We supply field equipment to spraying contractors and growers' co-ops. They keep asking for a small spray drone for terraces, wet ground and corners where a tractor can't go. Please design us a battery-powered hexacopter sprayer with a 10 L tank, about 300 a year. Our customers fly it, rinse it, put it in a pickup and mend it themselves, so a broken arm has to come off in the field with ordinary keys.

Take-off mass with a full tank must stay within 25 kg, because that is the limit most of them are licensed for. It should hover for about 11 minutes fully loaded on one charge and empty the tank within that flight. It has to run on two packs they already own: 6S, 22.2 V, 16 Ah, 190 x 74 x 62 mm, 2.0 kg each, with XT90 plugs rated at 90 A. The spray tips are standard 110-015 flat fans at 3 bar. For transport, one person packs it down without tools to less than 1.1 m across, so that it lies between the wheel arches. It works outdoors and gets wet with spray every day.

Aim for a build cost of about 3,000 euros without packs and handset. We are a machine and sheet-metal shop with some moulding. We can't work carbon fibre, our deburring tumbler takes only small parts, and there is no money for large injection moulds.

## Design

## What 25 kg asks of six rotors

At 25 kg each rotor holds 41 N in hover. I want well over twice that available for gusts and for stopping a descent, so the full-thrust case is 110 N per rotor.

Large, slow propellers save battery. Six of 584 mm sweep 1.61 m², which gives an ideal hover power of 245^1.5 / √(2 × 1.225 × 1.61) = 1.93 kW. At two-thirds overall efficiency that is 2.9 kW. The two packs hold 44.4 V × 16 Ah = 710 Wh, so 11 minutes takes three quarters of the charge. With the rotors 702 mm from the centre and from each other, 118 mm remains between neighbouring discs.

The dry mass budget is 14.7 kg. Without carbon fibre the pieces and wiring come nearer 16.2 kg by estimate, so I size the structure for 26.2 kg.

## Packing down to 1.1 m

The open frame measures 1,480 mm over the motors, so the arms must shorten. Folding them downward fails on the spray nozzles. These reach 229 mm below the arm, so with a pivot 390 mm inboard of the rotor their tips would swing at √(390² + 229²) = 452 mm from it. The pivot stands only 440 mm above the ground.

The arms therefore fold sideways, all the same way round, on upright pins 312 mm from the centre. After 106 degrees each motor stands 444 mm from the centre, which makes 2 × (444 + 38) = 964 mm across with the blades swung inward. Each motor then stands where its neighbour's open arm was, so one person swings all six part way first and then home.

## A joint that does not hang on its pin

Full thrust bends the joint by 110 N × 0.39 m = 43 N·m. If the 11 mm tongue on the pin carried that, each end of its bore would press on the pin with at least 43 / 0.011 = 3.9 kN, and any wear would show as play in the arm.

Instead the two hinge halves butt together inside a sleeve that works as a union nut. It screws onto the inner half with an M35 x 1.5 thread, and its lip pulls the outer half against the butt face. Sleeve and butt faces carry the bending, and the pin only guides the fold. A greased O-ring drags on the closed sleeve to keep it from working loose. It isn't shown yet that this drag withstands vibration, or that hand tightening keeps the butt faces shut at 43 N·m. The preload must be worked out and the lock tested, or a positive catch added. The sleeve turns by hand and slides 36 mm clear.

## Arms and body without carbon

The arm tubes are 7075-T6, 30 mm outside with a 1 mm wall. At the outer clamp the stress is 110 N × 534 mm / 639 mm³ = 92 MPa against a yield of about 500 MPa, so stiffness decides. The tube bends about 8 mm at the motor under full thrust. A 25 mm tube would save 0.14 kg over six arms but bend 14 mm.

Each arm sits in two seats 60 mm apart, cut in one saddle. The saddle's webs pass the moment into two 7075-T6 plates, 1.5 mm thick. With 41.5 mm between their mid-planes, the plates see 62 N·m / 0.0415 m = 1.5 kN in their own plane, which suits thin sheet. The plates are too large for the tumbler, so their outlines get a 0.3 mm chamfer.

## Ten litres in the middle

The liquid is 10 kg that disappears in flight. Every 100 mm between the tank's centre and the rotors' centre would mean 9.8 N·m of changing trim. Tank and packs side by side would cost that, so they are stacked: tank between the legs, packs on its deck, body above. The packs slide out rearward under the body, stop against a front lip and are held by two straps.

The tank hangs from four brackets on the legs. Aluminium sleeves through its ledges take the M6 bolts' preload off the plastic.

I take a hard landing as three times the weight on one skid, or 390 N per leg. At the socket's lower edge that gives 390 × 128 / 215 = 232 MPa in an 18 x 1 mm leg of 7075-T6, below the same yield.

## Motors, bearings and blades

In hover each motor takes 483 W. At 85% efficiency and 4,000 rpm it needs 0.98 N·m, against 1.5 N·m rated. Full thrust needs about 0.98 × 110 / 41 = 2.6 N·m, against 3 N·m peak. Direct drive covers the torque, so there is no reducer. But full thrust also needs 4,000 × √(110 / 41) = 6,550 rpm, and the model gives the drive 6,300 rpm. That yields 102 N, still well over twice the hover thrust, so 110 N stays as the load case for the structure.

The wound stator and magnet ring are bought, and we turn the carrier, bell and shaft. Two 698 ball bearings carry the 8 mm shaft. Thrust goes through the circlip and the bearing stack to a lip in the carrier.

The blades swing on bushes, so they fold for transport and line themselves up when spinning. They are glass-filled nylon, small enough for modest moulds at 1,800 a year of each hand.

## Current and cables

In parallel the packs would give 22.2 V, and every arm would carry twice the current, with four times the loss in the same wire. In series each arm takes about 11 A in hover and 50 A at full throttle, through AWG12 wire.

Hover draws 65 A through the 90 A plugs, or 70 A at 26.2 kg. Six motors at full throttle could ask for 300 A, so the board measures the current and the flight controller must hold lasting draw to 90 A. No fuse lies in the flight supply, because a blown one would drop the aircraft.

The looms run inside the arms with 24 mm of slack for the fold. Rubber bungs close the tubes.

## Getting the liquid out

A bought 12 V diaphragm pump sits under the tank. An 8 mm hose runs up one leg to tees under the body, and 6 mm hoses run to four nozzles. These hang under the side and rear motors, so that the aircraft does not fly through its own mist. Four 015 tips pass about 2.4 L/min at 3 bar and empty 10 L in 4.2 minutes.

## Tooling for 300 a year

The cost aim decides the two large plastic parts. The HDPE tank is rotomoulded with stock necks welded on, and the ASA canopy is vacuum-formed. Both need one cheap tool where injection moulding would need a large one. Arms, legs and rods are sawn tube. Clamp saddles and motor caps are cut from extrusions, and the plates are laser-cut. Motor mounts are milled.

## Building it and mending it

Clamp saddles, power board and landing gear go onto the lower plate first. The arms slide in to their depth screws, then come the tank, motors, pump and nozzles. The upper plate, walls, hatch, canopy, propellers and packs close the order.

To change an arm, take off the canopy and hatch, unplug the loom and part any spray hose. Keys then reach the four clamp screws and the retaining screw through the upper plate. On one arm the antenna foot comes off first, and on the opposite one two hole plugs.

## Check against the brief

The model that follows does not yet have the changes named below; those to mass, bearings, current limit and motor stop all hold up its release, as does the arm lock.

- **10 L tank:** about 10.6 L to the filler neck by estimate; to be tested by filling.
- **25 kg at take-off:** missed. With 10 L it makes about 26.2 kg, filled to the neck 26.8 kg. Where 25 kg binds, the fill is 8.8 L. This is the price of aluminium where carbon would be lighter. Either 1.2 kg must come out of the airframe, still to be found piece by piece, and a mark on the tank must end the fill at 10 L, or the tank must shrink to 8.8 L at the filler neck: which will the buyer have? Both rest on the estimated 16.2 kg, so the first aircraft must be weighed.
- **11 minutes' hover:** to be tested. At 26.2 kg the power rises to about 3.1 kW and uses 80% of the charge.
- **Tank emptied in one flight:** 4.2 minutes by calculation; the pump's flow at 3 bar is to be tested.
- **Under 1.1 m packed, one person, no tools:** met, 0.96 m with the blades swung in.
- **Customers' packs and spray tips:** met. Two packs take 148 x 190 mm of a 168 x 240 mm tray and plug into XT90s; the nozzles are 110-015.
- **Arm changed with keys:** met, with 2 and 2.5 mm hexagon keys.
- **Daily wetting:** to be tested. The controller rooms are gasketed and drained, but no seals are specified for the motor bearings. They must be stainless 698-2RS, sealed on both sides and the same size.
- **3,000 euros:** not costed. Sawn tube, the formed canopy and the rotomoulded tank serve it, but every piece and the assembly must still be priced at 300 a year.

Two hazards also stay open. Protection of the plugs depends on the flight controller's setting, and there is no stop button: the radio disarms the motors, and pulling either pack plug cuts them. A hot plug can start a fire, so the 90 A limit must be locked in the flight controller and tested with the plugs at full load. So that nobody reaches under turning propellers for a plug, the handset needs one switch that stops all motors, guarded against a knock in flight, and a lost radio link must stop them on the ground.

design.py (build123d, millimetres) builds the pieces and their assembly, and ends with product, the parts list, where each made piece names the folder of its shop programs. Its other words: bodies: what moves as one, the first standing still; joins: how the copies of a body hold; joints: a tree, each at 0 in the pose drawn; stops: copies that meet at the end of a range; couples: gears, screws, belts and cables; order: each copy with the way it comes from, and how far; show: about six seconds of the product at work; carries: the load of its use; yearly: how many are made in a year; spec: the ratings, loads, sizes and flows of such a product; drives: what moves each axis; tools: tool points with their payload; balances: it walks, flies, swims or balances; harnesses: wires and cables with their ends, holds and runs, cut to length; tolerances: datums, sizes and fits that matter, by piece. Part 1 of 3:

FILE: design.py
"""Agricultural spraying hexacopter: 10 L tank, 1404 mm wheelbase, six folding arms. The nose points to +y."""
import math
from functools import cache

from build123d import *


def sin(angle):
    return math.sin(math.radians(angle))


def cos(angle):
    return math.cos(math.radians(angle))


def tan(angle):
    return math.tan(math.radians(angle))


def polar(radius, angle):
    return radius * cos(angle), radius * sin(angle)


ARMS = range(6)
SIDES = (1, -1)
M3_CLOSE, M3_CLEAR, M3_SINK = 3.1, 3.4, 6.9
EDGE_BREAK = 0.3  # the chamfer on cut edges that a hand meets

# Body: two plates with the root clamps between them; heights count from the arms' axes
ARM_Z, ROTOR_R = 440, 702
PLATE_T, BODY_HALF = 1.5, 20
PLATE_TOP = BODY_HALF + PLATE_T
PLATE_R = 171
HATCH_R, HATCH_GAP, HATCH_NOTCH = 86, 1.5, 8
HATCH_SLOTS = [(x, y) for x in (-36, 36) for y in (-40, 0, 40)]
CLAMP_R = (104, 164)
CLAMP_T, CLAMP_HALF, CLAMP_NOTCH, CLAMP_FLOOR = 8, 29, 22, -1.5
SADDLE_R, SADDLE_L = sum(CLAMP_R) / 2, CLAMP_R[1] - CLAMP_R[0] + CLAMP_T
WEB_T, WEB_CORNER = 1.5, 5.5
CLAMP_BORE, SPLIT = 30.05, 0.5
POST_Y, POST_TAP, WALL_TAP, PINCH_Y, ACCESS_D = 25.5, 9, 12, 18.5, 5
CAP_R, CAP_HALF, CAP_EAR = 18, 21.6, 11
TUBE_START = 94
DEPTH_SCREW_R = TUBE_START - 2.1
SEAL_T, SEAL_SQUEEZE = 3, 0.3
WALL_T, WALL_BEND, WALL_HALF, WALL_END = 1, 1, 19.8, 21
CLAMP_FACE = CLAMP_R[1] + CLAMP_T / 2
WALL_KNEE = 32
WALL_R = CLAMP_FACE * cos(30) + WALL_KNEE * sin(30)
WALL_SPAN = CLAMP_FACE * sin(30) - WALL_KNEE * cos(30)
TAB_W, TAB_L, TAB_HOLE, CLINCH_D = 16, 15, 9, 4.2

# Canopy: heights count from its rim
CANOPY_T, CANOPY_DRAFT = 1.5, 4
CANOPY_PLAY = 0.3  # room for the formed sheet's spread under the screw heads
RIM_GASKET_T, RIM_GAP, RIM_GASKET_IN = 1.5, 1, (148.5, 167.3, 158)  # its inside: to the side arms, the other arms and the bays
CANOPY_BAY = WALL_R + WALL_T + CANOPY_T + 0.03
CANOPY_SIDE, CANOPY_DECK, CANOPY_LOBE = 154, 30, 42
CANOPY_CORNER, CANOPY_EDGE = 10, 3.5
CANOPY_H, CROWN_ALONG, CROWN_ACROSS = 80, 590, 230
SPINE_FOOT, SPINE_TOP = (20, 112, 52), (84, 58, 46)  # height, half width amidships and at the ends

# Power board and avionics
BOARD_R, BOARD_T, BOARD_LIFT = 83, 2, 3
BOARD_Z = -BODY_HALF + BOARD_LIFT
STANDOFFS = [polar(76, 30 + 60 * k) for k in ARMS]
XT90_W, XT90_H, XT90_PITCH = 21, 10, 11  # Amass XT90
SOCKET_R, SOCKET_L, SOCKET_PIN_R, SOCKET_HOLE, BOARD_NOTCH = 58, 18, 43, 4, 23
LEAD_X, LEAD_Y, LEAD_PITCH, LEAD_PAD_HOLE, LEAD_HOLE = 14, -66.5, 14, 5, 9
LEAD_TIE_Y = -116
SIGNAL_AT = (46, 15.5)  # each throttle socket lies beside its own arm's power socket
CONTROLLER_PINS = ["M1", "M2", "M3", "M4", "M5", "M6", "ISENSE", "VSENSE", "GND"]
PUMP_GROMMET, PUMP_HOLE = (40, 147), 9
PUMP_PLUG = (85, 112, -22)
CONTROLLER, CONTROLLER_PAD = (40, 54, 21), 3
REGULATOR, REGULATOR_AT = (47, 34, 24), (-14, 142)
POWER_MODULE, POWER_MODULE_AT = (40, 28, 14), (0, -138)
RECEIVER, RECEIVER_AT = (32, 24, 10), (-131, 0)
MAST_Y, MAST_D, MAST_L = 15, 5, 93
FOOT_T, FOOT_H = 4, 16
SEAT_D, SEAT_H, SEAT_BORE = 26, 16, 10
PUCK_D, PUCK_H = 58, 9
ANTENNA_GROMMET, ANTENNA_HOLE = (159.5, 35), 6

# Arms and folding joints: x counts from the butt faces
TUBE_D, TUBE_WALL = 30, 1
HINGE_R, FOLD = 312, 106
KNUCKLE_R, PIN_D, FORK_W, TONGUE_W, KNUCKLE_PLAY = 5, 4, 20, 11, 0.15
BARREL_D, LIP_X = 33, 17  # the sleeve's seat on both halves and the shoulder that it pulls on
PIN_Y, PIN_SEAT, PIN_BORE = 10.5, PIN_D - 0.01, PIN_D + 0.03
KNUCKLE_FLOOR, KNUCKLE_STEP, STOP_FLAT = KNUCKLE_R * tan(FOLD / 2), 3, 9
THROAT_D, THROAT_Y, THROAT_L = 17, -3.25, 10
SPIGOT_D, SPIGOT_BORE, SPIGOT_L, MOUTH_D, MOUTH_L = 27.7, 19, 28, 24, 8
SLEEVE_D, SLEEVE_HALF, SLEEVE_BORE, LIP_BORE = 38, 20, BARREL_D + 0.15, TUBE_D + 0.4
LOCK_THREAD, LOCK_PITCH, THREAD_START = 35, 1.5, 10  # M35 x 1.5
RELIEF, RELIEF_D, RELIEF_X = 2.5, 35.3, -8.5
UNLOCKED = 36  # the sleeve's travel until the hinge is clear
DRAG_RING, DRAG_X, DRAG_GROOVE = (30, 1.5), 12.5, (30.6, 2)  # the O-ring that keeps the shut sleeve from working loose
LOCK_CORE = 33.65  # the thread's crests, within 6H, pass over the seated O-ring
RAMP_ANGLE, RAMP_L = 20, 1.5  # the O-ring's lead-ins to ISO 3601-2, at the sleeve's mouth and ahead of its seat
STOP_RING = (29, 2)  # the O-ring that keeps the loose sleeve off the hose tie
FLUTES, FLUTE_D, FLUTE_DEPTH, FLUTE_L = 20, 6, 0.7, 26
FORK_L, TONGUE_L = 23, 22
CROSS_SCREWS, CROSS_SEAT = (-36, 33), 14.75

# Drive unit: a 6215 outrunner over its controller; origin on the arm's axis
MOTOR_D, MOUNT_LOW, MOUNT_TOP = 76, -17, 3
TUBE_END, NECK_END, NECK_HALF, NECK_R, NECK_EAR, NECK_BLEND = -41, -78, 23.5, 17, 5.5, 7.5
NECK_SCREWS = [(x, y) for x in (-71, -49) for y in (-20.2, 20.2)]
ROOM_D, ROOM_FLATS, ROOM_CORNER = 71, 60, 7.5
LOOM_Z, LOOM_HOLE, LOOM_D, BUNG_T = -6.5, 12, 8.6, 3
BUNG_D, BUNG_R, LOOM_SLACK = TUBE_D - 2 * TUBE_WALL + 0.4, TUBE_START + 22, 24
BUNG_FLANGE, BUNG_GAP, BUNG_NOSE = 1.5, 1.2, 3.5
CLOCK_X, CLOCK_Z = -60, -3.7  # the screw that keeps the motor upright and on its tube
PHASE_X, PHASE_HOLE = 27.5, 10
COVER_SCREWS = [polar(34, 45 + 90 * k) for k in range(4)]
COVER_T, GASKET_T = 3, 1
DRAIN_D = 2  # the controller's room drains and breathes through its cover
COVER_LOW = MOUNT_LOW - 0.8 * GASKET_T - COVER_T
LENS, LENS_X, LENS_WALL, LAMP_X = (18, 28, 9), -32, 1.5, -29
PILOT_D, PILOT_LOW, FLANGE_D, FLANGE_TOP = 24, 1.5, 40, 8
CARRIER_SCREWS = [polar(16.8, 45 + 90 * k) for k in range(4)]
STATOR_D, STATOR_BORE, STATOR_LOW, STATOR_H, SLOTS, COIL_END = 62, 25, 11, 15, 24, 2.5
MAGNETS, MAGNET_BORE, MAGNET_T, RING_D, RING_H = 28, 62.8, 2.5, 72, 16
RING_LOW = STATOR_LOW - 0.5
SHAFT_D, BEARING_D, BEARING_W, INNER_RING_D = 8, 19, 6, 11.5  # ball bearing 698
BEARING_Z, BEARING_SEAT = (4, 22.5), BEARING_D - 0.015
LIP_Z = BEARING_Z[1] + BEARING_W
CLIP_D, CLIP_T, CLIP_GROOVE = 7.6, 0.8, 0.9  # circlip DIN 471
BELL_LOW, BELL_ROOF, BELL_TOP, BOSS_D = 4, 30.5, 35, 13
PUTTY_D, PUTTY_Z, PUTTY_W = RING_D + 1.6, 6, 3  # the groove for balancing putty
VENTS, VENT_Z, VENT_H, VENT_ARC, VENT_R, VENT_CUTTER = 6, 27.5, 2, 20, 43, 20

# Folding propeller, 23 x 8.8 inch
HUB_T, HUB_D, HUB_END_D, HUB_STRAP_T, STRAP_WAIST = 6, 31, 17, 3, 11
HUB_TOP = BELL_TOP + HUB_T
HUB_SCREWS = [polar(11.5, 45 + 90 * k) for k in range(4)]
PIVOT_R, EYE_D, EYE_T, EYE_BORE, WASHER_T = 29, 28, 9, 10, 0.5
GATE_LAND = EYE_D / 2 - 0.4
EYE_GROOVE = [(16.6, 0), (17.4, 2.2), (18.2, 2.6), (19.8, 2.6), (20.6, 2.2), (21.4, 0)]  # cores the eye out from both faces: diameter and depth
BUSH_L = EYE_T + 2 * WASHER_T
# From the pivot: station, chord, leading edge ahead, leading edge up, thickness, pitch angle
BLADE_ROWS = [(5.5, 24, 12, 0, 5.2, 0), (15, 28, 14, 0, 5.2, 0), (24, 32, 15, 0.9, 5, 6), (36, 39, 16.5, 2.8, 4.7, 14), (50, 46, 17.5, 3.6, 4.5, 18),
              (68, 53, 19, 4, 4.3, 18), (100, 51, 18.5, 4, 3.9, 15), (145, 43, 16, 4, 3.2, 12), (190, 34, 12.5, 4, 2.5, 9),
              (230, 25, 9, 4, 1.9, 8), (263, 15, 4, 4, 1.4, 7)]
TRAILING_EDGE = 0.8
HUB_HEADINGS = [115, 161, 163, 100, 126, 120]
BLADE_SWINGS = [(1, 16), (2, -1), (0, 0), (1, 8), (0, 11), (-2, -10)]

# Drop nozzles: heights count from the motor's cover
SPRAY_ARMS, FRONT_ARMS = (0, 3, 4, 5), (1, 2)
ROOT_FLANGE, ROOT_T, ROOT_D, ROOT_L, ROOT_SCREW = 30, 4, (18, 16), 45, 12
ROD_D, ROD_WALL, ROD_TOP, ROD_L = 12, 1, -8, 142
ROD_SLOT, ROD_SLOT_Z, ROD_SEAT = (22, 7), -60, ROD_D + 0.3
NOZZLE_Z = ROD_TOP - ROD_L
NOZZLE_SCREW_Z, NOZZLE_LUG = 6, 10
FEED_Z, FEED_BEND, FEED_ANGLE, FEED_FREE = -74, 25, 52, 22
UNION_L, PUSH_IN = 36, 12
HOSE_TIE_X = -102

# Landing gear: a leg's z runs up its axis, x outboard
LEG_D, LEG_WALL, LEG_L, LEG_Y, LEAN = 18, 1, 400, 56, 19.5
SKID_X, SKID_L, SKID_WALL, CUSHION_D, CUSHION_L = 260, 400, 1, 28, 115
SKID_Z = CUSHION_D / 2
LEG_SPAN = (ARM_Z - PLATE_TOP - SKID_Z) / cos(LEAN)
LEG_TOP_X = SKID_X - LEG_SPAN * sin(LEAN)
TEE_D, TEE_HALF, TEE_H = 23, 18, 40
LEG_START, TEE_RIB, CORE_D, CORE_L, CORE_DRAFT = 19.3, 7.6, 17.4, 70, 0.55
TEE_EAR, TEE_EAR_T, TEE_BOLT_Y, TEE_SEAT = (14.6, 34.5), 3.3, 14.2, 7.5
COLLAR_OD, COLLAR_BORE, EAR_TIP, EAR_HALF, EAR_STEP, EAR_SCREW = 23, 18.05, 16, 4.5, 9.6, 12.6
SLIT, SLIT_SAW, PINCH_Z = 1.5, 25, (5, 15)
SLIT_X = 8 + SLIT_SAW / 2
LEG_SOCKET_L, HEAD_H, HEAD_OUT, HEAD_HALF = 44, 15, 13, 15
WINDOW_Z, WINDOW_W, WINDOW_X = -20, 6, -8
SOCKET_SCREWS = [(x, y) for x in (9.5, -7.5) for y in (-11.5, 11.5)]
SOCKET_TAP = 7.5
BRACKET_L, LUG_TIP, LUG_HALF, LUG_HEEL = 20, 32, 6, 12

# Tank: heights count from its widest line
TANK_Z, TANK_WALL, TANK_EDGE, TANK_ROOT, TANK_CORNER = 240, 3, 7, 4, 48
SUMP_Z, KEEL_Z, BELT_Z, LEDGE_Z, DECK_Z, SNOUT_Z, RAIL_Z = -68, -52, 16, 28, 74, 96, 101
# Height, and the distances to the side, the corner facets and the rear end
TANK_ROWS = [(KEEL_Z, 70, 128, 130), (0, 162, 184, 166), (BELT_Z, 161, 183, 165), (RAIL_Z, 133, 170, 154)]
TANK_NOSE = 28  # the front is so much longer than the rear
RAIL_X, RAIL_Y, RECESS_X, RECESS_Y = 88, 94, 129, 69
TANK_BOLT_X, TANK_BOLT_HOLE, TANK_BOLT_SEAT = 143, 10.3, -2
TANK_SLEEVE = (7, 10, LEDGE_Z - TANK_BOLT_SEAT)  # it takes the bolt's preload off the plastic
CORNER_FLUTE = (22, (139, -142, 38), (124, -136, 112))  # radius, and the ends of its axis
KEEL_FLUTE = (40, (0, -175, -52), (0, -148, -84))
FILLER_Y, FILLER_D, FILLER_Z = 182 + TANK_NOSE, 90, 118
OUTLET_Y, OUTLET_D, OUTLET_Z = 80, 32, -86
FILLER_PITCH, OUTLET_PITCH, CAP_RELIEF, NECK_FLANGE = 6, 4, 3, 3  # buttress threads 90 x 6 and 32 x 4
VENT_HOLE, CAP_DOME = 6, 3
GASKET_INSET, GASKET_RECESS = 2.9, 1
SNOUT_HALF, SNOUT_CHIN = 64, (90, -55, 0, 165.6 + TANK_NOSE, 7)  # its underside: heading, lean and a point
FILLER_MOUTH, OUTLET_MOUTH = 84, 25
# The threaded necks are stock spin-weld fittings
FILLER_NECK, OUTLET_NECK = (FILLER_D, FILLER_Z - SNOUT_Z, FILLER_MOUTH), (OUTLET_D, SUMP_Z - OUTLET_Z, OUTLET_MOUTH)
CAP_WALL, CAP_SKIRT, FILLER_CAP_H, OUTLET_CAP_H, OUTLET_BOSS, CAP_GASKET = 2.5, 3, 20, 15, 5, 2
STRAINER_T, STRAINER_H, STRAINER_RIM = 1.5, 32, 81
STRAINER_SEAT = (STRAINER_RIM + 1.2, STRAINER_T + 0.3)  # sunk into the neck, so that the gasket bears on the neck itself
G_EIGHTH, G_PITCH = 9.73, 0.907  # pipe thread G1/8
INSERT_D, INSERT_L = 4, 6
REAR_INSERT_X, REAR_INSERT_Z = 33, (62, 22, -8, -35)  # for accessories
TRAY, TRAY_Y, TRAY_SLOT = (168, 240), -2, (8, 3.7)
TRAY_T, TRAY_BEND, TRAY_LIP = 1.2, 1.5, (70, 18)  # the lip stops the packs at the front
PAD, PAD_X, LIP_PAD = (10, 210, 3), (12, 63), (70, 15, 3)
TRAY_SCREWS = [(x, y) for x in (-50, 50) for y in (-112, 110)]
STRAP_Y, STRAP_W, STRAP_T, STRAP_GROOVE = (-50, 50), 20, 1.5, 2.5
PACK, PACK_Y = (74, 190, 62), 5
PLUGS = [(-18, 5), (26, -20)]  # x of each hanging plug pair, and its lean
PLUG_Y, PLUG_Z = -166, 355

# Pump and plumbing: the pump's heights count from the keel
PUMP_Y, PUMP_FOOT, PUMP_SCREWS = -78, (80, 68, 2), [(x, y) for x in (-33, 33) for y in (-27, 27)]
PUMP_AXIS_Z, PUMP_CAN_D, PUMP_CAN = -24, 42, (16, 84)
PUMP_HEAD_Z, BARB_Y, BARB_Z, BARB_D, BARB_END = (-28, -43), -14, -35.5, 8, 35
FITTING_X = 46
VALVE_RISE, VALVE_BEND = 16, 30
VALVE_D, VALVE_FLANGE, VALVE_FLANGE_Z = 20, (50, 22, 2), 18
TEE_Z, TEE_ARM, TEE_LUG = 409, 21, 10
FEED_TEE, BRANCH_TEE = (-74, -8), (74, -138)

UP = (Align.CENTER, Align.CENTER, Align.MIN)
X, Y, Z = Vector(1, 0, 0), Vector(0, 1, 0), Vector(0, 0, 1)


# ---------------------------------------------------------------- features

def boss(d, at, along, length, mode=Mode.ADD):
    add(Solid.make_cylinder(d / 2, length, Plane(at, z_dir=along)), mode=mode)


def hole(d, at, along, depth):
    boss(d, at, along, depth, Mode.SUBTRACT)


def holes(d, spots, z, depth):
    """Upright holes from height z; a negative depth goes down."""
    add([Solid.make_cylinder(d / 2, abs(depth), Plane((x, y, min(z, z + depth)))) for x, y in spots], mode=Mode.SUBTRACT)


def cone(d0, d1, at, along, length, mode=Mode.ADD):
    add(Solid.make_cone(d0 / 2, d1 / 2, length, Plane(at, z_dir=along)), mode=mode)


def block(x0, x1, y0, y1, z0, z1, mode=Mode.ADD):
    add(Solid.make_box(x1 - x0, y1 - y0, z1 - z0, Plane((x0, y0, z0))), mode=mode)


def turned(profile, axis=Axis.Z, mode=Mode.ADD):
    """Revolves (diameter, station) points about the x or z axis."""
    points = [(d / 2, 0, s) if axis == Axis.Z else (s, 0, d / 2) for d, s in profile]
    revolve(Face(Wire.make_polygon(points)), axis, mode=mode)


def raised(sketch, start, end, plane=Plane.XY, mode=Mode.ADD):
    extrude(plane.offset(start) * sketch, end - start, dir=plane.z_dir, mode=mode)


def outline(corners):
    """A polygon of (x, y) or (x, y, corner radius)."""
    with BuildSketch() as shape:
        add(Face(Wire.make_polygon([c[:2] for c in corners])))
        for x, y, radius in (c for c in corners if len(c) == 3):
            fillet(shape.vertices().sort_by_distance((x, y, 0))[0], radius)
    return shape.sketch


def mirrored(corners):
    return corners + [(-x, *rest) for x, *rest in reversed(corners) if x]


def spun(x, y, angle):
    return x * cos(angle) - y * sin(angle), x * sin(angle) + y * cos(angle)


def round_the_body(spots):
    return [spun(x, y, 60 * k) for k in ARMS for x, y in spots]


def tangent(radius, x, y, way):
    """Where a line from (x, y) touches a circle about the origin."""
    return polar(radius, math.degrees(math.atan2(y, x) + way * math.acos(radius / math.hypot(x, y))))


def faceted(facets, inset=0):
    """A block cut by planes: heading in plan, lean back from upright, and a point."""
    with BuildPart() as lump:
        Box(900, 900, 900)
        for heading, lean, *point in facets:
            plane = Plane(tuple(point), z_dir=(*polar(cos(lean), heading), sin(lean)))
            split(bisect_by=plane.offset(-inset), keep=Keep.BOTTOM)
    return lump.part


def other_side(facets):
    return [(180 - heading, lean, -x, y, z) for heading, lean, x, y, z in facets]


def creases(part, convex):
    """The sharp outside or inside edges of a body."""
    sides, found = {}, []
    for face in part.faces():
        for edge in face.edges():
            sides.setdefault(edge, []).append(face)
    for edge, faces in sides.items():
        if len(faces) == 2:
            a, b = (face.normal_at(edge @ 0.5) for face in faces)
            if a.get_angle(b) > 3 and part.is_inside(edge @ 0.5 + (a - b).normalized() * 0.2) != convex:
                found.append(edge)
    return found


@cache
def make_ring(bore, outside, length):
    with BuildPart() as ring:
        Cylinder(outside / 2, length, align=UP)
        hole(bore, (0, 0, 0), Z, length)
    return ring.part


# ---------------------------------------------------------------- body

POST_SCREWS = round_the_body([(r, s * POST_Y) for r in CLAMP_R for s in SIDES])
LEG_SCREWS = [(s * (LEG_TOP_X + x), e * (LEG_Y + y)) for s in SIDES for e in SIDES for x, y in SOCKET_SCREWS]
TEE_SCREWS = [(FEED_TEE[0] + TEE_LUG, FEED_TEE[1] - TEE_LUG)] + [(s * (BRANCH_TEE[0] + TEE_LUG), BRANCH_TEE[1] + TEE_LUG) for s in SIDES]
LEAD_PADS = [(s * LEAD_X, LEAD_Y + e * LEAD_PITCH / 2) for s in (-1, 1) for e in SIDES]


def plate_outline():
    return outline([(x, y, 6) for x, y in round_the_body([(PLATE_R, -WALL_KNEE), (PLATE_R, WALL_KNEE)])])


@cache
def make_lower_plate():
    with BuildPart() as plate:
        raised(plate_outline(), 0, PLATE_T)
        chamfer(plate.edges().filter_by(Plane.XY), EDGE_BREAK)
        holes(M3_CLEAR, POST_SCREWS + LEG_SCREWS + TEE_SCREWS + STANDOFFS + round_the_body([(DEPTH_SCREW_R, 0)]), 0, PLATE_T)
        holes(LEAD_HOLE, LEAD_PADS, 0, PLATE_T)
        holes(ACCESS_D, [(s * LEAD_X + e * 6, LEAD_TIE_Y) for s in SIDES for e in SIDES], 0, PLATE_T)  # for the supply leads' ties
        holes(PUMP_HOLE, [PUMP_GROMMET], 0, PLATE_T)
    return plate.part


def hatch_outline(apothem):
    return outline([(*polar(apothem / cos(15), 15 + 30 * k), 12) for k in range(12)])


def tab_notches(depth):
    """The side walls' tabs pass here on their way into the canopy."""
    with BuildSketch() as notches, PolarLocations(WALL_R + 4.7, 6, start_angle=30):
        RectangleRounded(10, TAB_W + 1, 0.5)
    raised(notches.sketch, 0, depth, mode=Mode.SUBTRACT)


@cache
def make_upper_plate():
    """It roofs the side walls all round."""
    with BuildPart() as plate:
        raised(plate_outline(), 0, PLATE_T)
        tab_notches(PLATE_T)
        raised(hatch_outline(HATCH_R + HATCH_GAP), 0, PLATE_T, mode=Mode.SUBTRACT)
        chamfer(plate.edges().filter_by(Plane.XY), EDGE_BREAK)
        holes(M3_CLEAR, POST_SCREWS + LEG_SCREWS[0::4] + LEG_SCREWS[3::4], 0, PLATE_T)
        # A key reaches the clamp and retaining screws through the plate
        holes(ACCESS_D, round_the_body([(r, s * PINCH_Y) for r in CLAMP_R for s in SIDES]), 0, PLATE_T)
        holes(6.5, round_the_body([(CLAMP_R[0], 0)]), 0, PLATE_T)
        holes(ANTENNA_HOLE, [ANTENNA_GROMMET], 0, PLATE_T)
    return plate.part


@cache
def make_hatch():
    window = outline(mirrored([(11, -5, 1.6), (11, 2, 1.6), (5, 2, 1), (5, 6, 1.6)]))
    with BuildPart() as hatch:
        raised(hatch_outline(HATCH_R), 0, PLATE_T)
        holes(2 * HATCH_NOTCH, round_the_body([(HATCH_R, 0)]), 0, PLATE_T)
        holes(M3_CLEAR, STANDOFFS, 0, PLATE_T)
        for x, y in HATCH_SLOTS:
            raised(Pos(x, y) * window, 0, PLATE_T, mode=Mode.SUBTRACT)
    return hatch.part


def saddle_section():
    with BuildSketch() as section:
        add(outline(mirrored([(CLAMP_HALF, -BODY_HALF), (CLAMP_HALF, BODY_HALF), (CLAMP_NOTCH, BODY_HALF), (CLAMP_NOTCH, CLAMP_FLOOR, 2.2)])))
        Circle(CLAMP_BORE / 2, mode=Mode.SUBTRACT)
    return section.sketch


def saddle_window():
    with BuildSketch() as window:
        RectangleRounded(SADDLE_L - 2 * CLAMP_T, 2 * (CLAMP_HALF - WEB_T), WEB_CORNER)
    return window.sketch


SADDLE_SEATS = [r - SADDLE_R for r in CLAMP_R]


@cache
def make_root_saddle():
    """Both seats of an arm, joined by two webs that pass its moment into the plates."""
    with BuildPart() as saddle:
        raised(saddle_section(), -SADDLE_L / 2, SADDLE_L / 2, Plane.YZ)
        raised(saddle_window(), -BODY_HALF, BODY_HALF, mode=Mode.SUBTRACT)
        for s in SIDES:
            holes(3, [(x, e * POST_Y) for x in SADDLE_SEATS for e in SIDES], s * BODY_HALF, -s * POST_TAP)
            holes(3, [(x, s * PINCH_Y) for x in SADDLE_SEATS], CLAMP_FLOOR, -POST_TAP)
            hole(3, (SADDLE_L / 2, s * POST_Y, 0), -X, WALL_TAP)
    return saddle.part


def cap_section(radius, half, ear, blend):
    with BuildSketch() as section:
        Circle(radius)
        Rectangle(2 * half, 2 * ear)
        fillet([v for v in section.vertices() if abs(v.Y - ear) < 0.01 and abs(v.X) < radius], blend)
        Circle(CLAMP_BORE / 2, mode=Mode.SUBTRACT)
        split(bisect_by=Plane((0, SPLIT, 0), z_dir=Y))
    return section.sketch


@cache
def make_root_cap():
    with BuildPart() as cap:
        raised(cap_section(CAP_R, CAP_HALF, CAP_EAR, 2.2), -CLAMP_T / 2, CLAMP_T / 2, Plane.YZ)
        holes(M3_CLEAR, [(0, s * PINCH_Y) for s in SIDES], 0, CAP_R)
        holes(3, [(0, 0)], 0, CAP_R)
    return cap.part


# The tab's inner face: origin at the top of its bend, z pointing outward
TAB = Pos(WALL_R - WALL_BEND, 0, PLATE_TOP) * Rot(0, 90 - CANOPY_DRAFT, 0) * Pos(0, 0, WALL_BEND)


@cache
def make_side_wall():
    def skin(out):
        end = spun(CLAMP_FACE + out, WALL_END, -30)
        knee = (WALL_R + out, -WALL_SPAN - out * tan(15), WALL_BEND + out)
        return [end, knee, (knee[0], -knee[1], knee[2]), (end[0], -end[1])]

    def tab_side(out):
        tip = (TAB * Pos(-TAB_L, 0, out)).position
        return [(WALL_R + out, 0), (WALL_R + out, PLATE_TOP + (WALL_BEND + out) * tan(CANOPY_DRAFT / 2)), (tip.X, tip.Z)]

    with BuildPart() as wall:
        raised(outline(skin(WALL_T) + skin(0)[::-1]), -WALL_HALF, WALL_HALF)
        raised(outline(tab_side(WALL_T) + tab_side(0)[::-1]), -TAB_W / 2, TAB_W / 2, Plane.XZ)
        hole(CLINCH_D, (TAB * Pos(-TAB_HOLE, 0, -1)).position, TAB.z_axis.direction, 3)
        for s in SIDES:
            hole(M3_CLEAR, spun(CLAMP_FACE - 1, s * POST_Y, -s * 30), polar(1, -s * 30), 3)
    return wall.part


def spine_outline(height, waist, end, inset):
    lean = math.hypot(1, (SPINE_FOOT[1] - SPINE_TOP[1]) / (SPINE_TOP[0] - SPINE_FOOT[0]))
    waist, end = waist - inset * lean, end - inset
    corners = [Vector(s * end, e * PLATE_R, height) for s, e in ((1, -1), (1, 1), (-1, 1), (-1, -1))]
    return Face(Wire([Edge.make_three_point_arc(corners[0], (waist, 0, height), corners[1]), Edge.make_line(corners[1], corners[2]),
                      Edge.make_three_point_arc(corners[2], (-waist, 0, height), corners[3]), Edge.make_line(corners[3], corners[0])]))


@cache
def canopy_body(inset, skirt=6):
    """The canopy as a solid that runs on below its rim: a deck, a lobe over each oblique arm and a crowned spine."""
    walls = [(30 + 60 * k, CANOPY_DRAFT, *polar(CANOPY_BAY, 30 + 60 * k), 0) for k in ARMS]
    walls += [(60 * k, CANOPY_DRAFT, *polar(PLATE_R if k % 3 else CANOPY_SIDE, 60 * k), 0) for k in ARMS]
    with BuildPart() as plan:
        add(faceted(walls + [(0, -90, 0, 0, -skirt - 2 * inset), (0, 90, 0, 0, CANOPY_H + 10)], inset))
        fillet([e for e in plan.edges() if abs((e % 0.5).Z) > 0.5], CANOPY_CORNER - inset)

    def tier(facets):
        with BuildPart() as step:
            add(plan.part & faceted(facets, inset))
            fillet([e for e in creases(step.part, True) if (e @ 0.5).Z > 0], CANOPY_EDGE - inset)
        return step.part

    with BuildPart() as spine:
        loft([spine_outline(*row, inset) for row in (SPINE_FOOT, SPINE_TOP)], ruled=True)
        with BuildSketch(Plane((0, 0, CANOPY_H - CROWN_ALONG), x_dir=X, z_dir=(0, -cos(25), -sin(25)))):
            with Locations((0, CROWN_ALONG - CROWN_ACROSS)):
                Circle(CROWN_ACROSS - inset)
        revolve(axis=Axis((0, 0, CANOPY_H - CROWN_ALONG), -X), revolution_arc=50, mode=Mode.INTERSECT)
        add(faceted([(s * 90, CANOPY_DRAFT, 0, s * (CANOPY_BAY - 0.3), 0) for s in SIDES], inset), mode=Mode.INTERSECT)
        fillet([e for e in creases(spine.part, True) if (e @ 0.5).Z > SPINE_FOOT[0] + 1], CANOPY_EDGE + 1 - inset)
    with BuildPart() as body:
        add(tier([(0, 90, 0, 0, CANOPY_DECK), (0, 82, 124, 0, CANOPY_DECK), (180, 82, -124, 0, CANOPY_DECK)]))
        for s in SIDES:
            add(tier([(s * 90, 86, 0, s * 130, CANOPY_LOBE), (-s * 48, 8, 116, s * 112, CANOPY_DECK), (-s * 132, 8, -116, s * 112, CANOPY_DECK), (-s * 90, 8, 0, s * 30, 0)]))
        add(spine.part)
    return body.part


CANOPY_SCREWS = [Pos(0, 0, -PLATE_TOP - RIM_GAP) * Rot(0, 0, 30 + 60 * k) * TAB * Pos(-TAB_HOLE, 0, CANOPY_BAY - WALL_R + CANOPY_PLAY) for k in ARMS]


@cache
def make_canopy():
    with BuildPart() as canopy:
        add(canopy_body(0))
        add(canopy_body(CANOPY_T), mode=Mode.SUBTRACT)
        split(bisect_by=Plane.XY)
        for at in CANOPY_SCREWS:
            hole(4, (at * Pos(0, 0, -3)).position, at.z_axis.direction, 4)
    return canopy.part


def rim_outline(side, arm, bay):
    reaches = [arm if k % 3 else side for k in ARMS]
    return outline([(*spun(r, s * (bay - r * cos(30)) / sin(30), 60 * k), CANOPY_CORNER) for k, r in enumerate(reaches) for s in (-1, 1)])


@cache
def make_canopy_gasket():
    with BuildPart() as gasket:
        raised(rim_outline(CANOPY_SIDE, PLATE_R, CANOPY_BAY), 0, RIM_GASKET_T)
        raised(rim_outline(*RIM_GASKET_IN), 0, RIM_GASKET_T, mode=Mode.SUBTRACT)
        tab_notches(RIM_GASKET_T)
    return gasket.part


SOCKET_PINS = round_the_body([(SOCKET_PIN_R, s * XT90_PITCH / 2) for s in SIDES])


def board_outline():
    with BuildSketch() as shape:
        Circle(BOARD_R)
        with PolarLocations(SOCKET_R + 20, 6):
            RectangleRounded(40, BOARD_NOTCH, 1, mode=Mode.SUBTRACT)
    return shape.sketch


@cache
def make_power_board():
    with BuildPart() as board:
        raised(board_outline(), 0, BOARD_T)
        holes(M3_CLEAR, STANDOFFS, 0, BOARD_T)
        holes(SOCKET_HOLE, SOCKET_PINS, 0, BOARD_T)
        holes(LEAD_PAD_HOLE, LEAD_PADS, 0, BOARD_T)
    return board.part


@cache
def make_antenna_foot():
    with BuildPart() as foot:
        with BuildSketch():
            SlotCenterToCenter(2 * POST_Y, CLAMP_T + 1, rotation=90)
        extrude(amount=FOOT_T)
        boss(CLAMP_T, (0, MAST_Y, 0), Z, FOOT_H)
        hole(MAST_D + 0.1, (0, MAST_Y, FOOT_T), Z, FOOT_H)
        holes(M3_CLEAR, [(0, s * POST_Y) for s in SIDES], 0, FOOT_T)
    return foot.part


@cache
def make_antenna_mast():
    with BuildPart() as mast:
        Cylinder(MAST_D / 2, MAST_L, align=UP)
    return mast.part


SEAT_PROFILE = [(7, 0), (8, 0.5), (8, 7), (SEAT_D, SEAT_H - 1.5), (SEAT_D, SEAT_H)]


@cache
def make_antenna_seat():
    with BuildPart() as seat:
        turned([(0, 0), *SEAT_PROFILE, (0, SEAT_H)])
        hole(MAST_D + 0.1, (0, 0, 0), Z, SEAT_BORE)
    return seat.part


# ---------------------------------------------------------------- arms

INNER_TUBE = (TUBE_START - HINGE_R, -FORK_L)
OUTER_TUBE = (TONGUE_L, ROTOR_R + TUBE_END - BUNG_GAP - HINGE_R)
CROSS_SINK = 6.7 + 2 * (TUBE_D / 2 - CROSS_SEAT)


def cross_holes(x):
    """Countersunk M3 from both sides: the heads seat in the tube's wall, and the sleeve slides over them."""
    for s in SIDES:
        hole(3, (x, 0, 0), s * Y, TUBE_D)
        cone(CROSS_SINK, 3, (x, s * TUBE_D / 2, 0), -s * Y, (CROSS_SINK - 3) / 2, Mode.SUBTRACT)


def arm_tube(start, end):
    bore = TUBE_D - 2 * TUBE_WALL
    turned([(bore, start), (TUBE_D, start), (TUBE_D, end), (bore, end)], Axis.X)


@cache
def make_inner_tube():
    with BuildPart() as tube:
        arm_tube(*INNER_TUBE)
        cross_holes(CROSS_SCREWS[0])
        hole(M3_CLOSE, (CLAMP_R[0] - HINGE_R, 0, 0), Z, TUBE_D)
    return tube.part


@cache
def make_outer_tube():
    with BuildPart() as tube:
        arm_tube(*OUTER_TUBE)
        cross_holes(CROSS_SCREWS[1])
        hole(M3_CLOSE, (ROTOR_R + CLOCK_X - HINGE_R, 0, CLOCK_Z), Y, TUBE_D)
    return tube.part


def spigot_profile(way, shoulder):
    """From the spigot's free end to its shoulder."""
    end = way * (shoulder + SPIGOT_L)
    return [(SPIGOT_D - 1.6, end), (SPIGOT_D, end - way * 0.8), (SPIGOT_D, way * shoulder)]


def spigot_mouth(way, shoulder):
    """The flared end of the bore, which leads the loom in."""
    end = way * (shoulder + SPIGOT_L)
    return [(MOUTH_D, end), (MOUTH_D, end - way * MOUTH_L), (SPIGOT_BORE, end - way * (MOUTH_L + 3))]


def knuckle(way, shoulder, width):
    """Cuts the butt face, the rounded lug with the room beside it, the flat that stops the fold, and the way for the loom."""
    side = Plane((0, 0, 0), x_dir=-way * X, z_dir=-way * Z)
    with BuildSketch() as waste:
        Rectangle(10, 40, align=(Align.MIN, Align.CENTER))
        with Locations((0, PIN_Y)):
            Circle(KNUCKLE_R - 0.01, mode=Mode.SUBTRACT)
    raised(waste.sketch, -20, 20, side, Mode.SUBTRACT)
    for s in SIDES:
        room = outline([(KNUCKLE_STEP, s * width / 2, 3), (20, s * width / 2), (20, s * 20), (KNUCKLE_STEP, s * 20)])
        raised(room, way * KNUCKLE_FLOOR, -way * 10, Plane.YZ, Mode.SUBTRACT)
    block(-STOP_FLAT, STOP_FLAT, PIN_Y + KNUCKLE_R, 20, -20, 20, Mode.SUBTRACT)
    mouth = spigot_mouth(way, shoulder)
    turned([(0, mouth[0][1]), *mouth, (SPIGOT_BORE, way * THROAT_L), (0, way * THROAT_L)], Axis.X, Mode.SUBTRACT)
    hole(THROAT_D, (-THROAT_L, THROAT_Y, 0), X, 2 * THROAT_L)


THREAD_BLANK = [(BARREL_D, -THREAD_START), (LOCK_THREAD, -THREAD_START - 1), (LOCK_THREAD, 1 - FORK_L), (BARREL_D, -FORK_L)]
TONGUE_SHOULDER = [(TUBE_D, TONGUE_L), (TUBE_D, LIP_X), (BARREL_D - 0.6, LIP_X), (BARREL_D, LIP_X - 0.3)]


@cache
def make_hinge_fork():
    with BuildPart() as fork:
        turned([(0, -FORK_L - SPIGOT_L), *spigot_profile(-1, FORK_L), *THREAD_BLANK[::-1], (BARREL_D, KNUCKLE_R), (0, KNUCKLE_R)], Axis.X)
        knuckle(-1, FORK_L, FORK_W)
        block(-KNUCKLE_FLOOR, 10, THROAT_Y, 20, -TONGUE_W / 2, TONGUE_W / 2, Mode.SUBTRACT)
        hole(PIN_SEAT, (0, PIN_Y, -20), Z, 40)
        cross_holes(CROSS_SCREWS[0])
    return fork.part


@cache
def make_hinge_tongue():
    with BuildPart() as tongue:
        turned([(0, TONGUE_L + SPIGOT_L), *spigot_profile(1, TONGUE_L), *TONGUE_SHOULDER, (BARREL_D, -KNUCKLE_R), (0, -KNUCKLE_R)], Axis.X)
        floor, width = DRAG_GROOVE
        turned([(d, DRAG_X + s * width / 2) for d, s in ((floor, -1), (SLEEVE_D, -1), (SLEEVE_D, 1), (floor, 1))], Axis.X, Mode.SUBTRACT)
        knuckle(1, TONGUE_L, TONGUE_W - KNUCKLE_PLAY)
        hole(PIN_BORE, (0, PIN_Y, -20), Z, 40)
        cross_holes(CROSS_SCREWS[1])
    return tongue.part


FLUTE_R = (SLEEVE_D + FLUTE_D) / 2 - FLUTE_DEPTH
MOUTH_RAMP, SEAT_RAMP = (RELIEF_D, -SLEEVE_HALF), (SLEEVE_BORE + 2 * RAMP_L * tan(RAMP_ANGLE), RELIEF_X)


def on_ramp(ramp, d):
    """The point at which a lead-in has narrowed to d."""
    mouth, start = ramp
    return d, start + (mouth - d) / 2 / tan(RAMP_ANGLE)


@cache
def make_lock_sleeve():
    """A union nut: it screws onto the fork, and its lip draws the tongue against the butt face."""
    h = SLEEVE_HALF
    with BuildPart() as sleeve:
        turned([MOUTH_RAMP, (SLEEVE_D - 1, -h), (SLEEVE_D, 0.5 - h), (SLEEVE_D, h - 2), (SLEEVE_D - 4, h), (LIP_BORE, h), (LIP_BORE, LIP_X), (SLEEVE_BORE, LIP_X),
                on_ramp(SEAT_RAMP, SLEEVE_BORE), SEAT_RAMP, (RELIEF_D, RELIEF_X), (RELIEF_D, RELIEF_X - RELIEF), (LOCK_THREAD, RELIEF_X - RELIEF),
                on_ramp(MOUTH_RAMP, LOCK_THREAD)], Axis.X)
        with BuildSketch(Plane.YZ.offset(h)), PolarLocations(FLUTE_R, FLUTES):
            Circle(FLUTE_D / 2)
        extrude(amount=-FLUTE_L, mode=Mode.SUBTRACT)
    return sleeve.part


@cache
def make_arm_seal():
    """It shuts the window between the plates and the ends of two side walls."""
    with BuildPart() as seal:
        with BuildSketch():
            RectangleRounded(2 * (BODY_HALF + SEAL_SQUEEZE), 2 * (WALL_END + SEAL_SQUEEZE), 0.8)
            Circle(TUBE_D / 2 - 0.6, mode=Mode.SUBTRACT)
        extrude(amount=SEAL_T)
    return seal.part


@cache
def make_loom_bung():
    with BuildPart() as bung:
        Cylinder(BUNG_D / 2, BUNG_T, align=UP)
        hole(LOOM_D, (LOOM_Z, 0, 0), Z, BUNG_T)
    return bung.part


@cache
def make_end_bung():
    """Its flange shuts the tube's mouth, and its nose seals the loom into the motor mount."""
    with BuildPart() as bung:
        low = -BUNG_FLANGE - BUNG_T
        turned([(0, low), (BUNG_D - 1.4, low), (BUNG_D, low + 0.7), (BUNG_D, -BUNG_FLANGE), (TUBE_D, -BUNG_FLANGE), (TUBE_D, 0), (0, 0)])
        cone(LOOM_HOLE + 0.8, LOOM_HOLE + 0.5, (-LOOM_Z, 0, 0), Z, BUNG_NOSE - 1)
        cone(LOOM_HOLE + 0.5, LOOM_HOLE - 1, (-LOOM_Z, 0, BUNG_NOSE - 1), Z, 1)
        hole(LOOM_D, (-LOOM_Z, 0, low), Z, BUNG_NOSE - low)
    return bung.part


# ---------------------------------------------------------------- drive units

def mount_plan(neck_end):
    with BuildSketch() as plan:
        Circle(MOTOR_D / 2)
        Rectangle(-neck_end, 2 * NECK_HALF, align=(Align.MAX, Align.CENTER))
        fillet([v for v in plan.vertices() if neck_end + 1 < v.X < -1], NECK_BLEND)
    return plan.sketch


def room_plan():
    with BuildSketch() as plan:
        Rectangle(ROOM_FLATS, ROOM_FLATS, rotation=45)
        Rectangle(ROOM_D, ROOM_D, mode=Mode.INTERSECT)
        fillet(plan.vertices(), ROOM_CORNER)
    return plan.sketch


def neck_section():
    with BuildSketch() as section:
        Circle(NECK_R)
        add(outline(mirrored([tangent(NECK_R, NECK_HALF, -7, -1), (NECK_HALF, -7), (NECK_HALF, 0)])))
        split(bisect_by=Plane((0, -SPLIT, 0), z_dir=-Y))
    return section.sketch


@cache
def make_motor_mount():
    with BuildPart() as mount:
        raised(mount_plan(TUBE_END), MOUNT_LOW, MOUNT_TOP)
        raised(neck_section(), NECK_END, TUBE_END, Plane.YZ)
        hole(CLAMP_BORE, (TUBE_END, 0, 0), -X, 40)
        raised(room_plan(), MOUNT_LOW, 0, mode=Mode.SUBTRACT)
        hole(LOOM_HOLE, (TUBE_END, 0, LOOM_Z), X, 12)
        hole(PILOT_D, (0, 0, 0), Z, MOUNT_TOP)
        hole(PHASE_HOLE, (PHASE_X, 0, 0), Z, MOUNT_TOP)
        holes(M3_CLEAR, CARRIER_SCREWS, 0, MOUNT_TOP)
        for spot in CARRIER_SCREWS:
            cone(M3_SINK, M3_CLEAR, spot, Z, (M3_SINK - M3_CLEAR) / 2, Mode.SUBTRACT)
        holes(3, COVER_SCREWS, MOUNT_LOW, 6.5)
        holes(3, NECK_SCREWS, 0, MOUNT_LOW)
        hole(3, (CLOCK_X, 0, CLOCK_Z), Y, NECK_HALF)
    return mount.part


MOUNT_CAP = (NECK_END, TUBE_END - 0.5)


@cache
def make_mount_cap():
    with BuildPart() as cap:
        raised(cap_section(NECK_R + 0.5, NECK_HALF, NECK_EAR, 0.8), *MOUNT_CAP, Plane.YZ)
        holes(M3_CLEAR, NECK_SCREWS, 0, NECK_EAR)
    return cap.part


@cache
def make_mount_cover():
    with BuildPart() as cover:
        raised(mount_plan(TUBE_END), 0, COVER_T)
        holes(M3_CLEAR, COVER_SCREWS, 0, COVER_T)
        holes(3, [(0, s * ROOT_SCREW) for s in SIDES], 0, COVER_T)
        holes(DRAIN_D, [(PHASE_X, 0)], 0, COVER_T)
        with BuildSketch(), Locations((LAMP_X, 0)):
            SlotOverall(20, 7, rotation=90)
        extrude(amount=COVER_T, mode=Mode.SUBTRACT)
    return cover.part


@cache
def make_cover_gasket():
    with BuildPart() as gasket:
        raised(mount_plan(TUBE_END), 0, GASKET_T)
        raised(room_plan(), 0, GASKET_T, mode=Mode.SUBTRACT)
        holes(M3_CLEAR, COVER_SCREWS, 0, GASKET_T)
    return gasket.part


def lens_body(inset):
    with BuildPart() as body:
        with BuildSketch():
            Rectangle(LENS[0] - 2 * inset, LENS[1] - 2 * inset)
        extrude(amount=LENS[2] - inset, taper=6)
        fillet([e for e in body.edges() if (e @ 0.5).Z > 1], 3 - inset)
    return body.part


@cache
def make_lamp_lens():
    with BuildPart() as lens:
        add(lens_body(0))
        add(lens_body(LENS_WALL), mode=Mode.SUBTRACT)
    return lens.part


CARRIER_TOP = LIP_Z + 1
CARRIER_FOOT = [(PILOT_D - 0.9, PILOT_LOW), (PILOT_D - 0.1, PILOT_LOW + 0.4), (PILOT_D - 0.1, MOUNT_TOP), (FLANGE_D, MOUNT_TOP), (FLANGE_D, FLANGE_TOP)]
CARRIER_NOSE = [(STATOR_BORE - 1.05, CARRIER_TOP), (STATOR_BORE - 0.05, CARRIER_TOP - 0.5), (STATOR_BORE - 0.05, STATOR_LOW), (STATOR_BORE + 3, STATOR_LOW), (STATOR_BORE + 3, FLANGE_TOP)]
CARRIER_BORE = [(BEARING_D + 1, PILOT_LOW), (BEARING_SEAT, PILOT_LOW + 0.5), (BEARING_SEAT, LIP_Z), (BEARING_D - 3, LIP_Z), (BEARING_D - 3, CARRIER_TOP)]


@cache
def make_stator_carrier():
    with BuildPart() as carrier:
        turned(CARRIER_FOOT + CARRIER_NOSE[::-1] + CARRIER_BORE[::-1])
        holes(3, CARRIER_SCREWS, MOUNT_TOP, FLANGE_TOP - MOUNT_TOP)
    return carrier.part


BEARING_SLEEVE = (BEARING_D - 3, BEARING_D - 0.1, BEARING_Z[1] - BEARING_Z[0] - BEARING_W)
BEARING_SPRING = (SHAFT_D + 0.3, INNER_RING_D - 0.5, BELL_ROOF - LIP_Z)
PIVOT_BUSH = (4.1, EYE_BORE - 0.2, BUSH_L)


def make_bearing_sleeve():
    return make_ring(*BEARING_SLEEVE)


def make_pivot_bush():
    return make_ring(*PIVOT_BUSH)


BELL_CROWN = [(BOSS_D - 1.05, HUB_TOP), (BOSS_D - 0.05, HUB_TOP - 0.5), (BOSS_D - 0.05, BELL_TOP), (MOTOR_D - 3, BELL_TOP), (MOTOR_D, BELL_TOP - 1.5)]
BELL_RIM = [(MOTOR_D, BELL_LOW + EDGE_BREAK), (MOTOR_D - 2 * EDGE_BREAK, BELL_LOW)]
BELL_INSIDE = [(RING_D + 1, BELL_LOW), (RING_D, BELL_LOW + 0.5), (RING_D, RING_LOW + RING_H), (RING_D - 3, RING_LOW + RING_H), (RING_D - 3, BELL_ROOF)]


@cache
def make_rotor_bell():
    with BuildPart() as bell:
        turned([(SHAFT_D, HUB_TOP - 0.4), (SHAFT_D + 0.8, HUB_TOP), *BELL_CROWN, *BELL_RIM, *BELL_INSIDE, (SHAFT_D, BELL_ROOF)])
        hole(PUTTY_D, (0, 0, PUTTY_Z), Z, PUTTY_W)
        holes(3, HUB_SCREWS, BELL_ROOF, BELL_TOP - BELL_ROOF)
        with BuildSketch(Plane.XY.offset(VENT_Z)):
            for k in range(VENTS):
                middle = 30 + k * 360 / VENTS
                SlotArc(Edge.make_circle(VENT_R, start_angle=middle - VENT_ARC / 2, end_angle=middle + VENT_ARC / 2), VENT_CUTTER)
        extrude(amount=VENT_H, mode=Mode.SUBTRACT)
    return bell.part


SHAFT_HEAD = (10, 1.5)
SHAFT_PROFILE = [(SHAFT_D - 1, PILOT_LOW), (SHAFT_D, PILOT_LOW + 0.5), (SHAFT_D, BELL_ROOF), (SHAFT_D + 0.03, BELL_ROOF + 0.5), (SHAFT_D + 0.03, HUB_TOP),
                 (SHAFT_HEAD[0], HUB_TOP), (SHAFT_HEAD[0], HUB_TOP + SHAFT_HEAD[1])]
CLIP_Z = BEARING_Z[0] - CLIP_T


@cache
def make_motor_shaft():
    with BuildPart() as shaft:
        turned([(0, PILOT_LOW), *SHAFT_PROFILE, (0, HUB_TOP + SHAFT_HEAD[1])])
        turned([(CLIP_D, CLIP_Z), (12, CLIP_Z), (12, CLIP_Z + CLIP_GROOVE), (CLIP_D, CLIP_Z + CLIP_GROOVE)], mode=Mode.SUBTRACT)
        cone(2.3, 0, (0, 0, PILOT_LOW), Z, 2, Mode.SUBTRACT)  # centre
    return shaft.part


def hub_plan():
    slant = math.degrees(math.acos((HUB_D - HUB_END_D) / 2 / PIVOT_R))
    (x0, y0), (x1, y1) = polar(HUB_D / 2, slant), polar(HUB_END_D / 2, slant)
    with BuildSketch() as plan:
        add(outline(mirrored([(x0, -y0), (PIVOT_R + x1, -y1), (PIVOT_R + x1, y1), (x0, y0)])))
        Circle(HUB_D / 2)
        with GridLocations(2 * PIVOT_R, 0, 2, 1):
            Circle(HUB_END_D / 2)
    return plan.sketch


PIVOTS = [(s * PIVOT_R, 0) for s in SIDES]


@cache
def make_propeller_hub():
    with BuildPart() as hub:
        raised(hub_plan(), 0, HUB_T)
        holes(BOSS_D, [(0, 0)], 0, HUB_T)
        holes(M3_CLEAR, HUB_SCREWS, 0, HUB_T)
        holes(4, PIVOTS, 0, HUB_T)
    return hub.part

@cache
def make_hub_strap():
    with BuildPart() as strap:
        with BuildSketch() as plan:
            Rectangle(2 * PIVOT_R, STRAP_WAIST)
            with Locations(PIVOTS):
                Circle(HUB_END_D / 2)
            fillet([v for v in plan.vertices() if abs(abs(v.Y) - STRAP_WAIST / 2) < 0.01], 10)
        extrude(amount=HUB_STRAP_T)
        holes(4.2, PIVOTS, 0, HUB_STRAP_T)
    return strap.part


def aerofoil(hand, station, chord, ahead, up, thickness, pitch):
    """A cambered four-digit section with a rounded trailing edge; hand 1 leads toward +y."""
    def point(u, side):
        half = 5 * thickness * (0.2969 * u ** 0.5 - 0.126 * u - 0.3516 * u ** 2 + 0.2843 * u ** 3 - 0.1036 * u ** 4) + u * TRAILING_EDGE / 2
        camber = 0.14 * chord * u * (1 - u) * min(pitch / 7, 1)
        return Vector(station, hand * (ahead - u * chord * cos(pitch)), up - u * chord * sin(pitch) + camber + side * half)

    points = [point((1 - cos(a)) / 2, (a % 180 > 0) * (1 if a % 360 < 180 else -1)) for a in range(260, 621, 20)]
    return Wire([Edge.make_spline(points, [(points[1] - points[-2]) / 2] * 2, parameters=list(range(len(points))), scale=False)])


def blade_wing(hand):
    return Solid.make_loft([aerofoil(hand, *row) for row in BLADE_ROWS])


@cache
def make_blade(hand):
    with BuildPart() as blade:
        add(blade_wing(hand))
        turned([(0, -EYE_T / 2), (EYE_D - 0.2, -EYE_T / 2), (EYE_D, 0.1), (EYE_D - 0.2, EYE_T / 2), (0, EYE_T / 2)])
        hole(EYE_BORE, (0, 0, -EYE_T), Z, 2 * EYE_T)
        for s in SIDES:
            turned([(d, s * (EYE_T / 2 - depth)) for d, depth in EYE_GROOVE], mode=Mode.SUBTRACT)
        add(faceted([(180, s * 0.6, -GATE_LAND, 0, 0.1) for s in SIDES]), mode=Mode.INTERSECT)
    return blade.part


def make_blade_cw():
    return make_blade(-1)


def make_blade_ccw():
    return make_blade(1)


# ---------------------------------------------------------------- drop rods

ROOT_PROFILE = [(ROOT_D[1] - 1, -ROOT_L), (ROOT_D[1], 0.5 - ROOT_L), (ROOT_D[0], -ROOT_T), (ROOT_FLANGE, -ROOT_T), (ROOT_FLANGE, 0)]


@cache
def make_rod_root():
    with BuildPart() as root:
        turned([(0, -ROOT_L), *ROOT_PROFILE, (0, 0)])
        hole(ROD_SEAT, (0, 0, ROD_TOP), -Z, ROOT_L)
        holes(M3_CLEAR, [(0, s * ROOT_SCREW) for s in SIDES], 0, -ROOT_T)
    return root.part


@cache
def make_drop_rod():
    with BuildPart() as rod:
        boss(ROD_D, (0, 0, NOZZLE_Z), Z, ROD_L)
        hole(ROD_D - 2 * ROD_WALL, (0, 0, NOZZLE_Z), Z, ROD_L)
        with BuildSketch(Plane.YZ), Locations((0, ROD_SLOT_Z)):
            SlotOverall(*ROD_SLOT, rotation=90)
        extrude(amount=-ROD_D, mode=Mode.SUBTRACT)
        hole(M3_CLOSE, (0, 0, NOZZLE_Z + NOZZLE_SCREW_Z), -X, ROD_D)
    return rod.part


# ---------------------------------------------------------------- landing gear

def collar_section(ear, lug=False):
    """A ring round the leg that tapers to a pinch ear on the +x or -x side."""
    with BuildSketch() as section:
        Circle(COLLAR_OD / 2)
        for way, tip, half in [(ear, EAR_TIP, EAR_HALF)] + [(-ear, LUG_TIP, LUG_HALF)] * lug:
            x, y = tangent(COLLAR_OD / 2, tip, half, 1)
            add(outline([(way * x, -way * y), (way * tip, -way * half), (way * tip, way * half), (way * x, way * y)]))
    return section.sketch


def pinch(ear, low, high):
    """The seat and the holes of a collar's two M3 screws."""
    block(*sorted((ear * EAR_STEP, ear * 20)), EAR_HALF, 20, low, high, Mode.SUBTRACT)
    for z in PINCH_Z:
        hole(M3_CLEAR, (ear * EAR_SCREW, 0, low + z), Y, 12)
        hole(3, (ear * EAR_SCREW, 0, low + z), -Y, 12)


LEG_SEAT = LEG_START + LEG_L - LEG_SPAN


def socket_head():
    return outline([(HEAD_OUT, -HEAD_HALF, 2), (HEAD_OUT, HEAD_HALF, 2), (-EAR_TIP, HEAD_HALF, 2), (-EAR_TIP, -HEAD_HALF, 2)])


@cache
def make_leg_socket():
    level = Rot(0, LEAN, 0)
    with BuildPart() as socket:
        raised(socket_head(), -HEAD_H, 10)
        split(bisect_by=Plane(level), keep=Keep.BOTTOM)
        raised(collar_section(-1), -LEG_SOCKET_L, -HEAD_H)
        hole(COLLAR_BORE, (0, 0, LEG_SEAT), -Z, LEG_SOCKET_L)
        cone(COLLAR_BORE + 1, COLLAR_BORE, (0, 0, -LEG_SOCKET_L), Z, 0.5, Mode.SUBTRACT)
        with BuildSketch(Plane.XZ):
            SlotCenterPoint((-20, WINDOW_Z), (WINDOW_X, WINDOW_Z), WINDOW_W)
        extrude(amount=HEAD_HALF, both=True, mode=Mode.SUBTRACT)
        with BuildSketch(Plane.XZ):
            SlotCenterPoint((-SLIT_X, -LEG_SOCKET_L), (-SLIT_X, WINDOW_Z - WINDOW_W), SLIT_SAW)
        extrude(amount=SLIT / 2, both=True, mode=Mode.SUBTRACT)
        pinch(-1, -LEG_SOCKET_L, WINDOW_Z)
        for x, y in SOCKET_SCREWS:
            hole(3, (level * Pos(x, y)).position, -level.z_axis.direction, SOCKET_TAP)
    return socket.part


# The lug's level underside, with its origin at the heel, and the bracket's place on the leg
LUG_SEAT = Pos(-LUG_HEEL, 0, 0) * Rot(0, LEAN, 0)
BRACKET_AT = (TANK_Z + LEDGE_Z - SKID_Z + LUG_HEEL * sin(LEAN)) / cos(LEAN)
LUG_HOLE = TANK_BOLT_X - (SKID_X - BRACKET_AT * sin(LEAN) - LUG_HEEL * cos(LEAN))


@cache
def make_tank_bracket():
    with BuildPart() as bracket:
        raised(collar_section(1, lug=True), 0, BRACKET_L)
        split(bisect_by=Plane(LUG_SEAT))
        hole(COLLAR_BORE, (0, 0, 0), Z, BRACKET_L)
        cone(COLLAR_BORE + 1, COLLAR_BORE, (0, 0, BRACKET_L), -Z, 0.5, Mode.SUBTRACT)
        block(0, 20, -SLIT / 2, SLIT / 2, 0, BRACKET_L, Mode.SUBTRACT)
        pinch(1, 0, BRACKET_L)
        hole(6, (LUG_SEAT * Pos(LUG_HOLE, 0, -1)).position, LUG_SEAT.z_axis.direction, 30)
    return bracket.part


def make_leg():
    return make_ring(LEG_D - 2 * LEG_WALL, LEG_D, LEG_L)


SKID_BORE = LEG_D - 2 * SKID_WALL


@cache
def make_skid():
    with BuildPart() as skid:
        add(make_ring(SKID_BORE, LEG_D, SKID_L))
        chamfer(skid.edges().filter_by(GeomType.CIRCLE), EDGE_BREAK)
    return skid.part


def make_skid_cushion():
    return make_ring(LEG_D - 0.5, CUSHION_D, CUSHION_L)


TEE_EARS = [(s * TEE_EAR[0], TEE_EAR[1]) for s in SIDES]


def skid_seat(side):
    return Solid.make_cone(LEG_D / 2, LEG_D / 2 + CORE_L * tan(CORE_DRAFT), CORE_L, Plane((0, 0, 0), z_dir=side * X))


def leg_seat():
    """The leg's socket as moulded, with a rib for the bolt under it, and the slit."""
    def taper(y):
        return (y - LEG_START) * tan(CORE_DRAFT)

    with BuildPart() as seat:
        cone(CORE_D + 2 * taper(3), CORE_D + 2 * taper(CORE_L + 3), (0, 3, 0), Y, CORE_L)
        raised(outline(mirrored([(TEE_RIB / 2 - taper(0), 0), (TEE_RIB / 2, LEG_START)])), -TEE_D, TEE_D, mode=Mode.SUBTRACT)
        raised(outline([(y, s * (SLIT / 2 + taper(y))) for s, y in ((1, 3), (-1, 3), (-1, CORE_L + 3), (1, CORE_L + 3))]), -TEE_D, TEE_D, Plane.YZ)
    return seat.part


@cache
def tee_body():
    with BuildPart() as tee:
        boss(TEE_D, (-TEE_H, 0, 0), X, 2 * TEE_H)
        boss(TEE_D - 0.2, (0, 0, 0), Y, 2 * TEE_H)
        add(faceted([(0, 3, TEE_HALF, 0, 0), (180, 3, -TEE_HALF, 0, 0), (90, 3, 0, TEE_H, 0), (0, -90, 0, 0, 0)]), mode=Mode.INTERSECT)
        with BuildSketch(), Locations((0, TEE_EAR[1])):
            SlotCenterToCenter(2 * TEE_EAR[0], 9.5)
        extrude(amount=TEE_EAR_T + 2, taper=2)
        for x, y, z in [(0, TEE_BOLT_Y, TEE_SEAT), *((*ear, TEE_EAR_T) for ear in TEE_EARS)]:
            with BuildSketch(Plane.XY.offset(z)), Locations((x, y)):
                RegularPolygon(2.85, 6, major_radius=False, rotation=30)  # traps an M3 nut
            extrude(amount=4.5, taper=-1.5, mode=Mode.SUBTRACT)
            cone(M3_CLEAR, M3_CLEAR + 0.2, (x, y, 0), Z, z, Mode.SUBTRACT)
        mirror(about=Plane.XY)
    return tee.part


@cache
def make_skid_tee():
    """x along the skid, y up the leg; three screws draw the slit shut."""
    with BuildPart() as tee:
        add(tee_body())
        add([skid_seat(1), skid_seat(-1), leg_seat()], mode=Mode.SUBTRACT)
        hole(COLLAR_BORE, (0, LEG_START, 0), Y, TEE_H)
    return tee.part
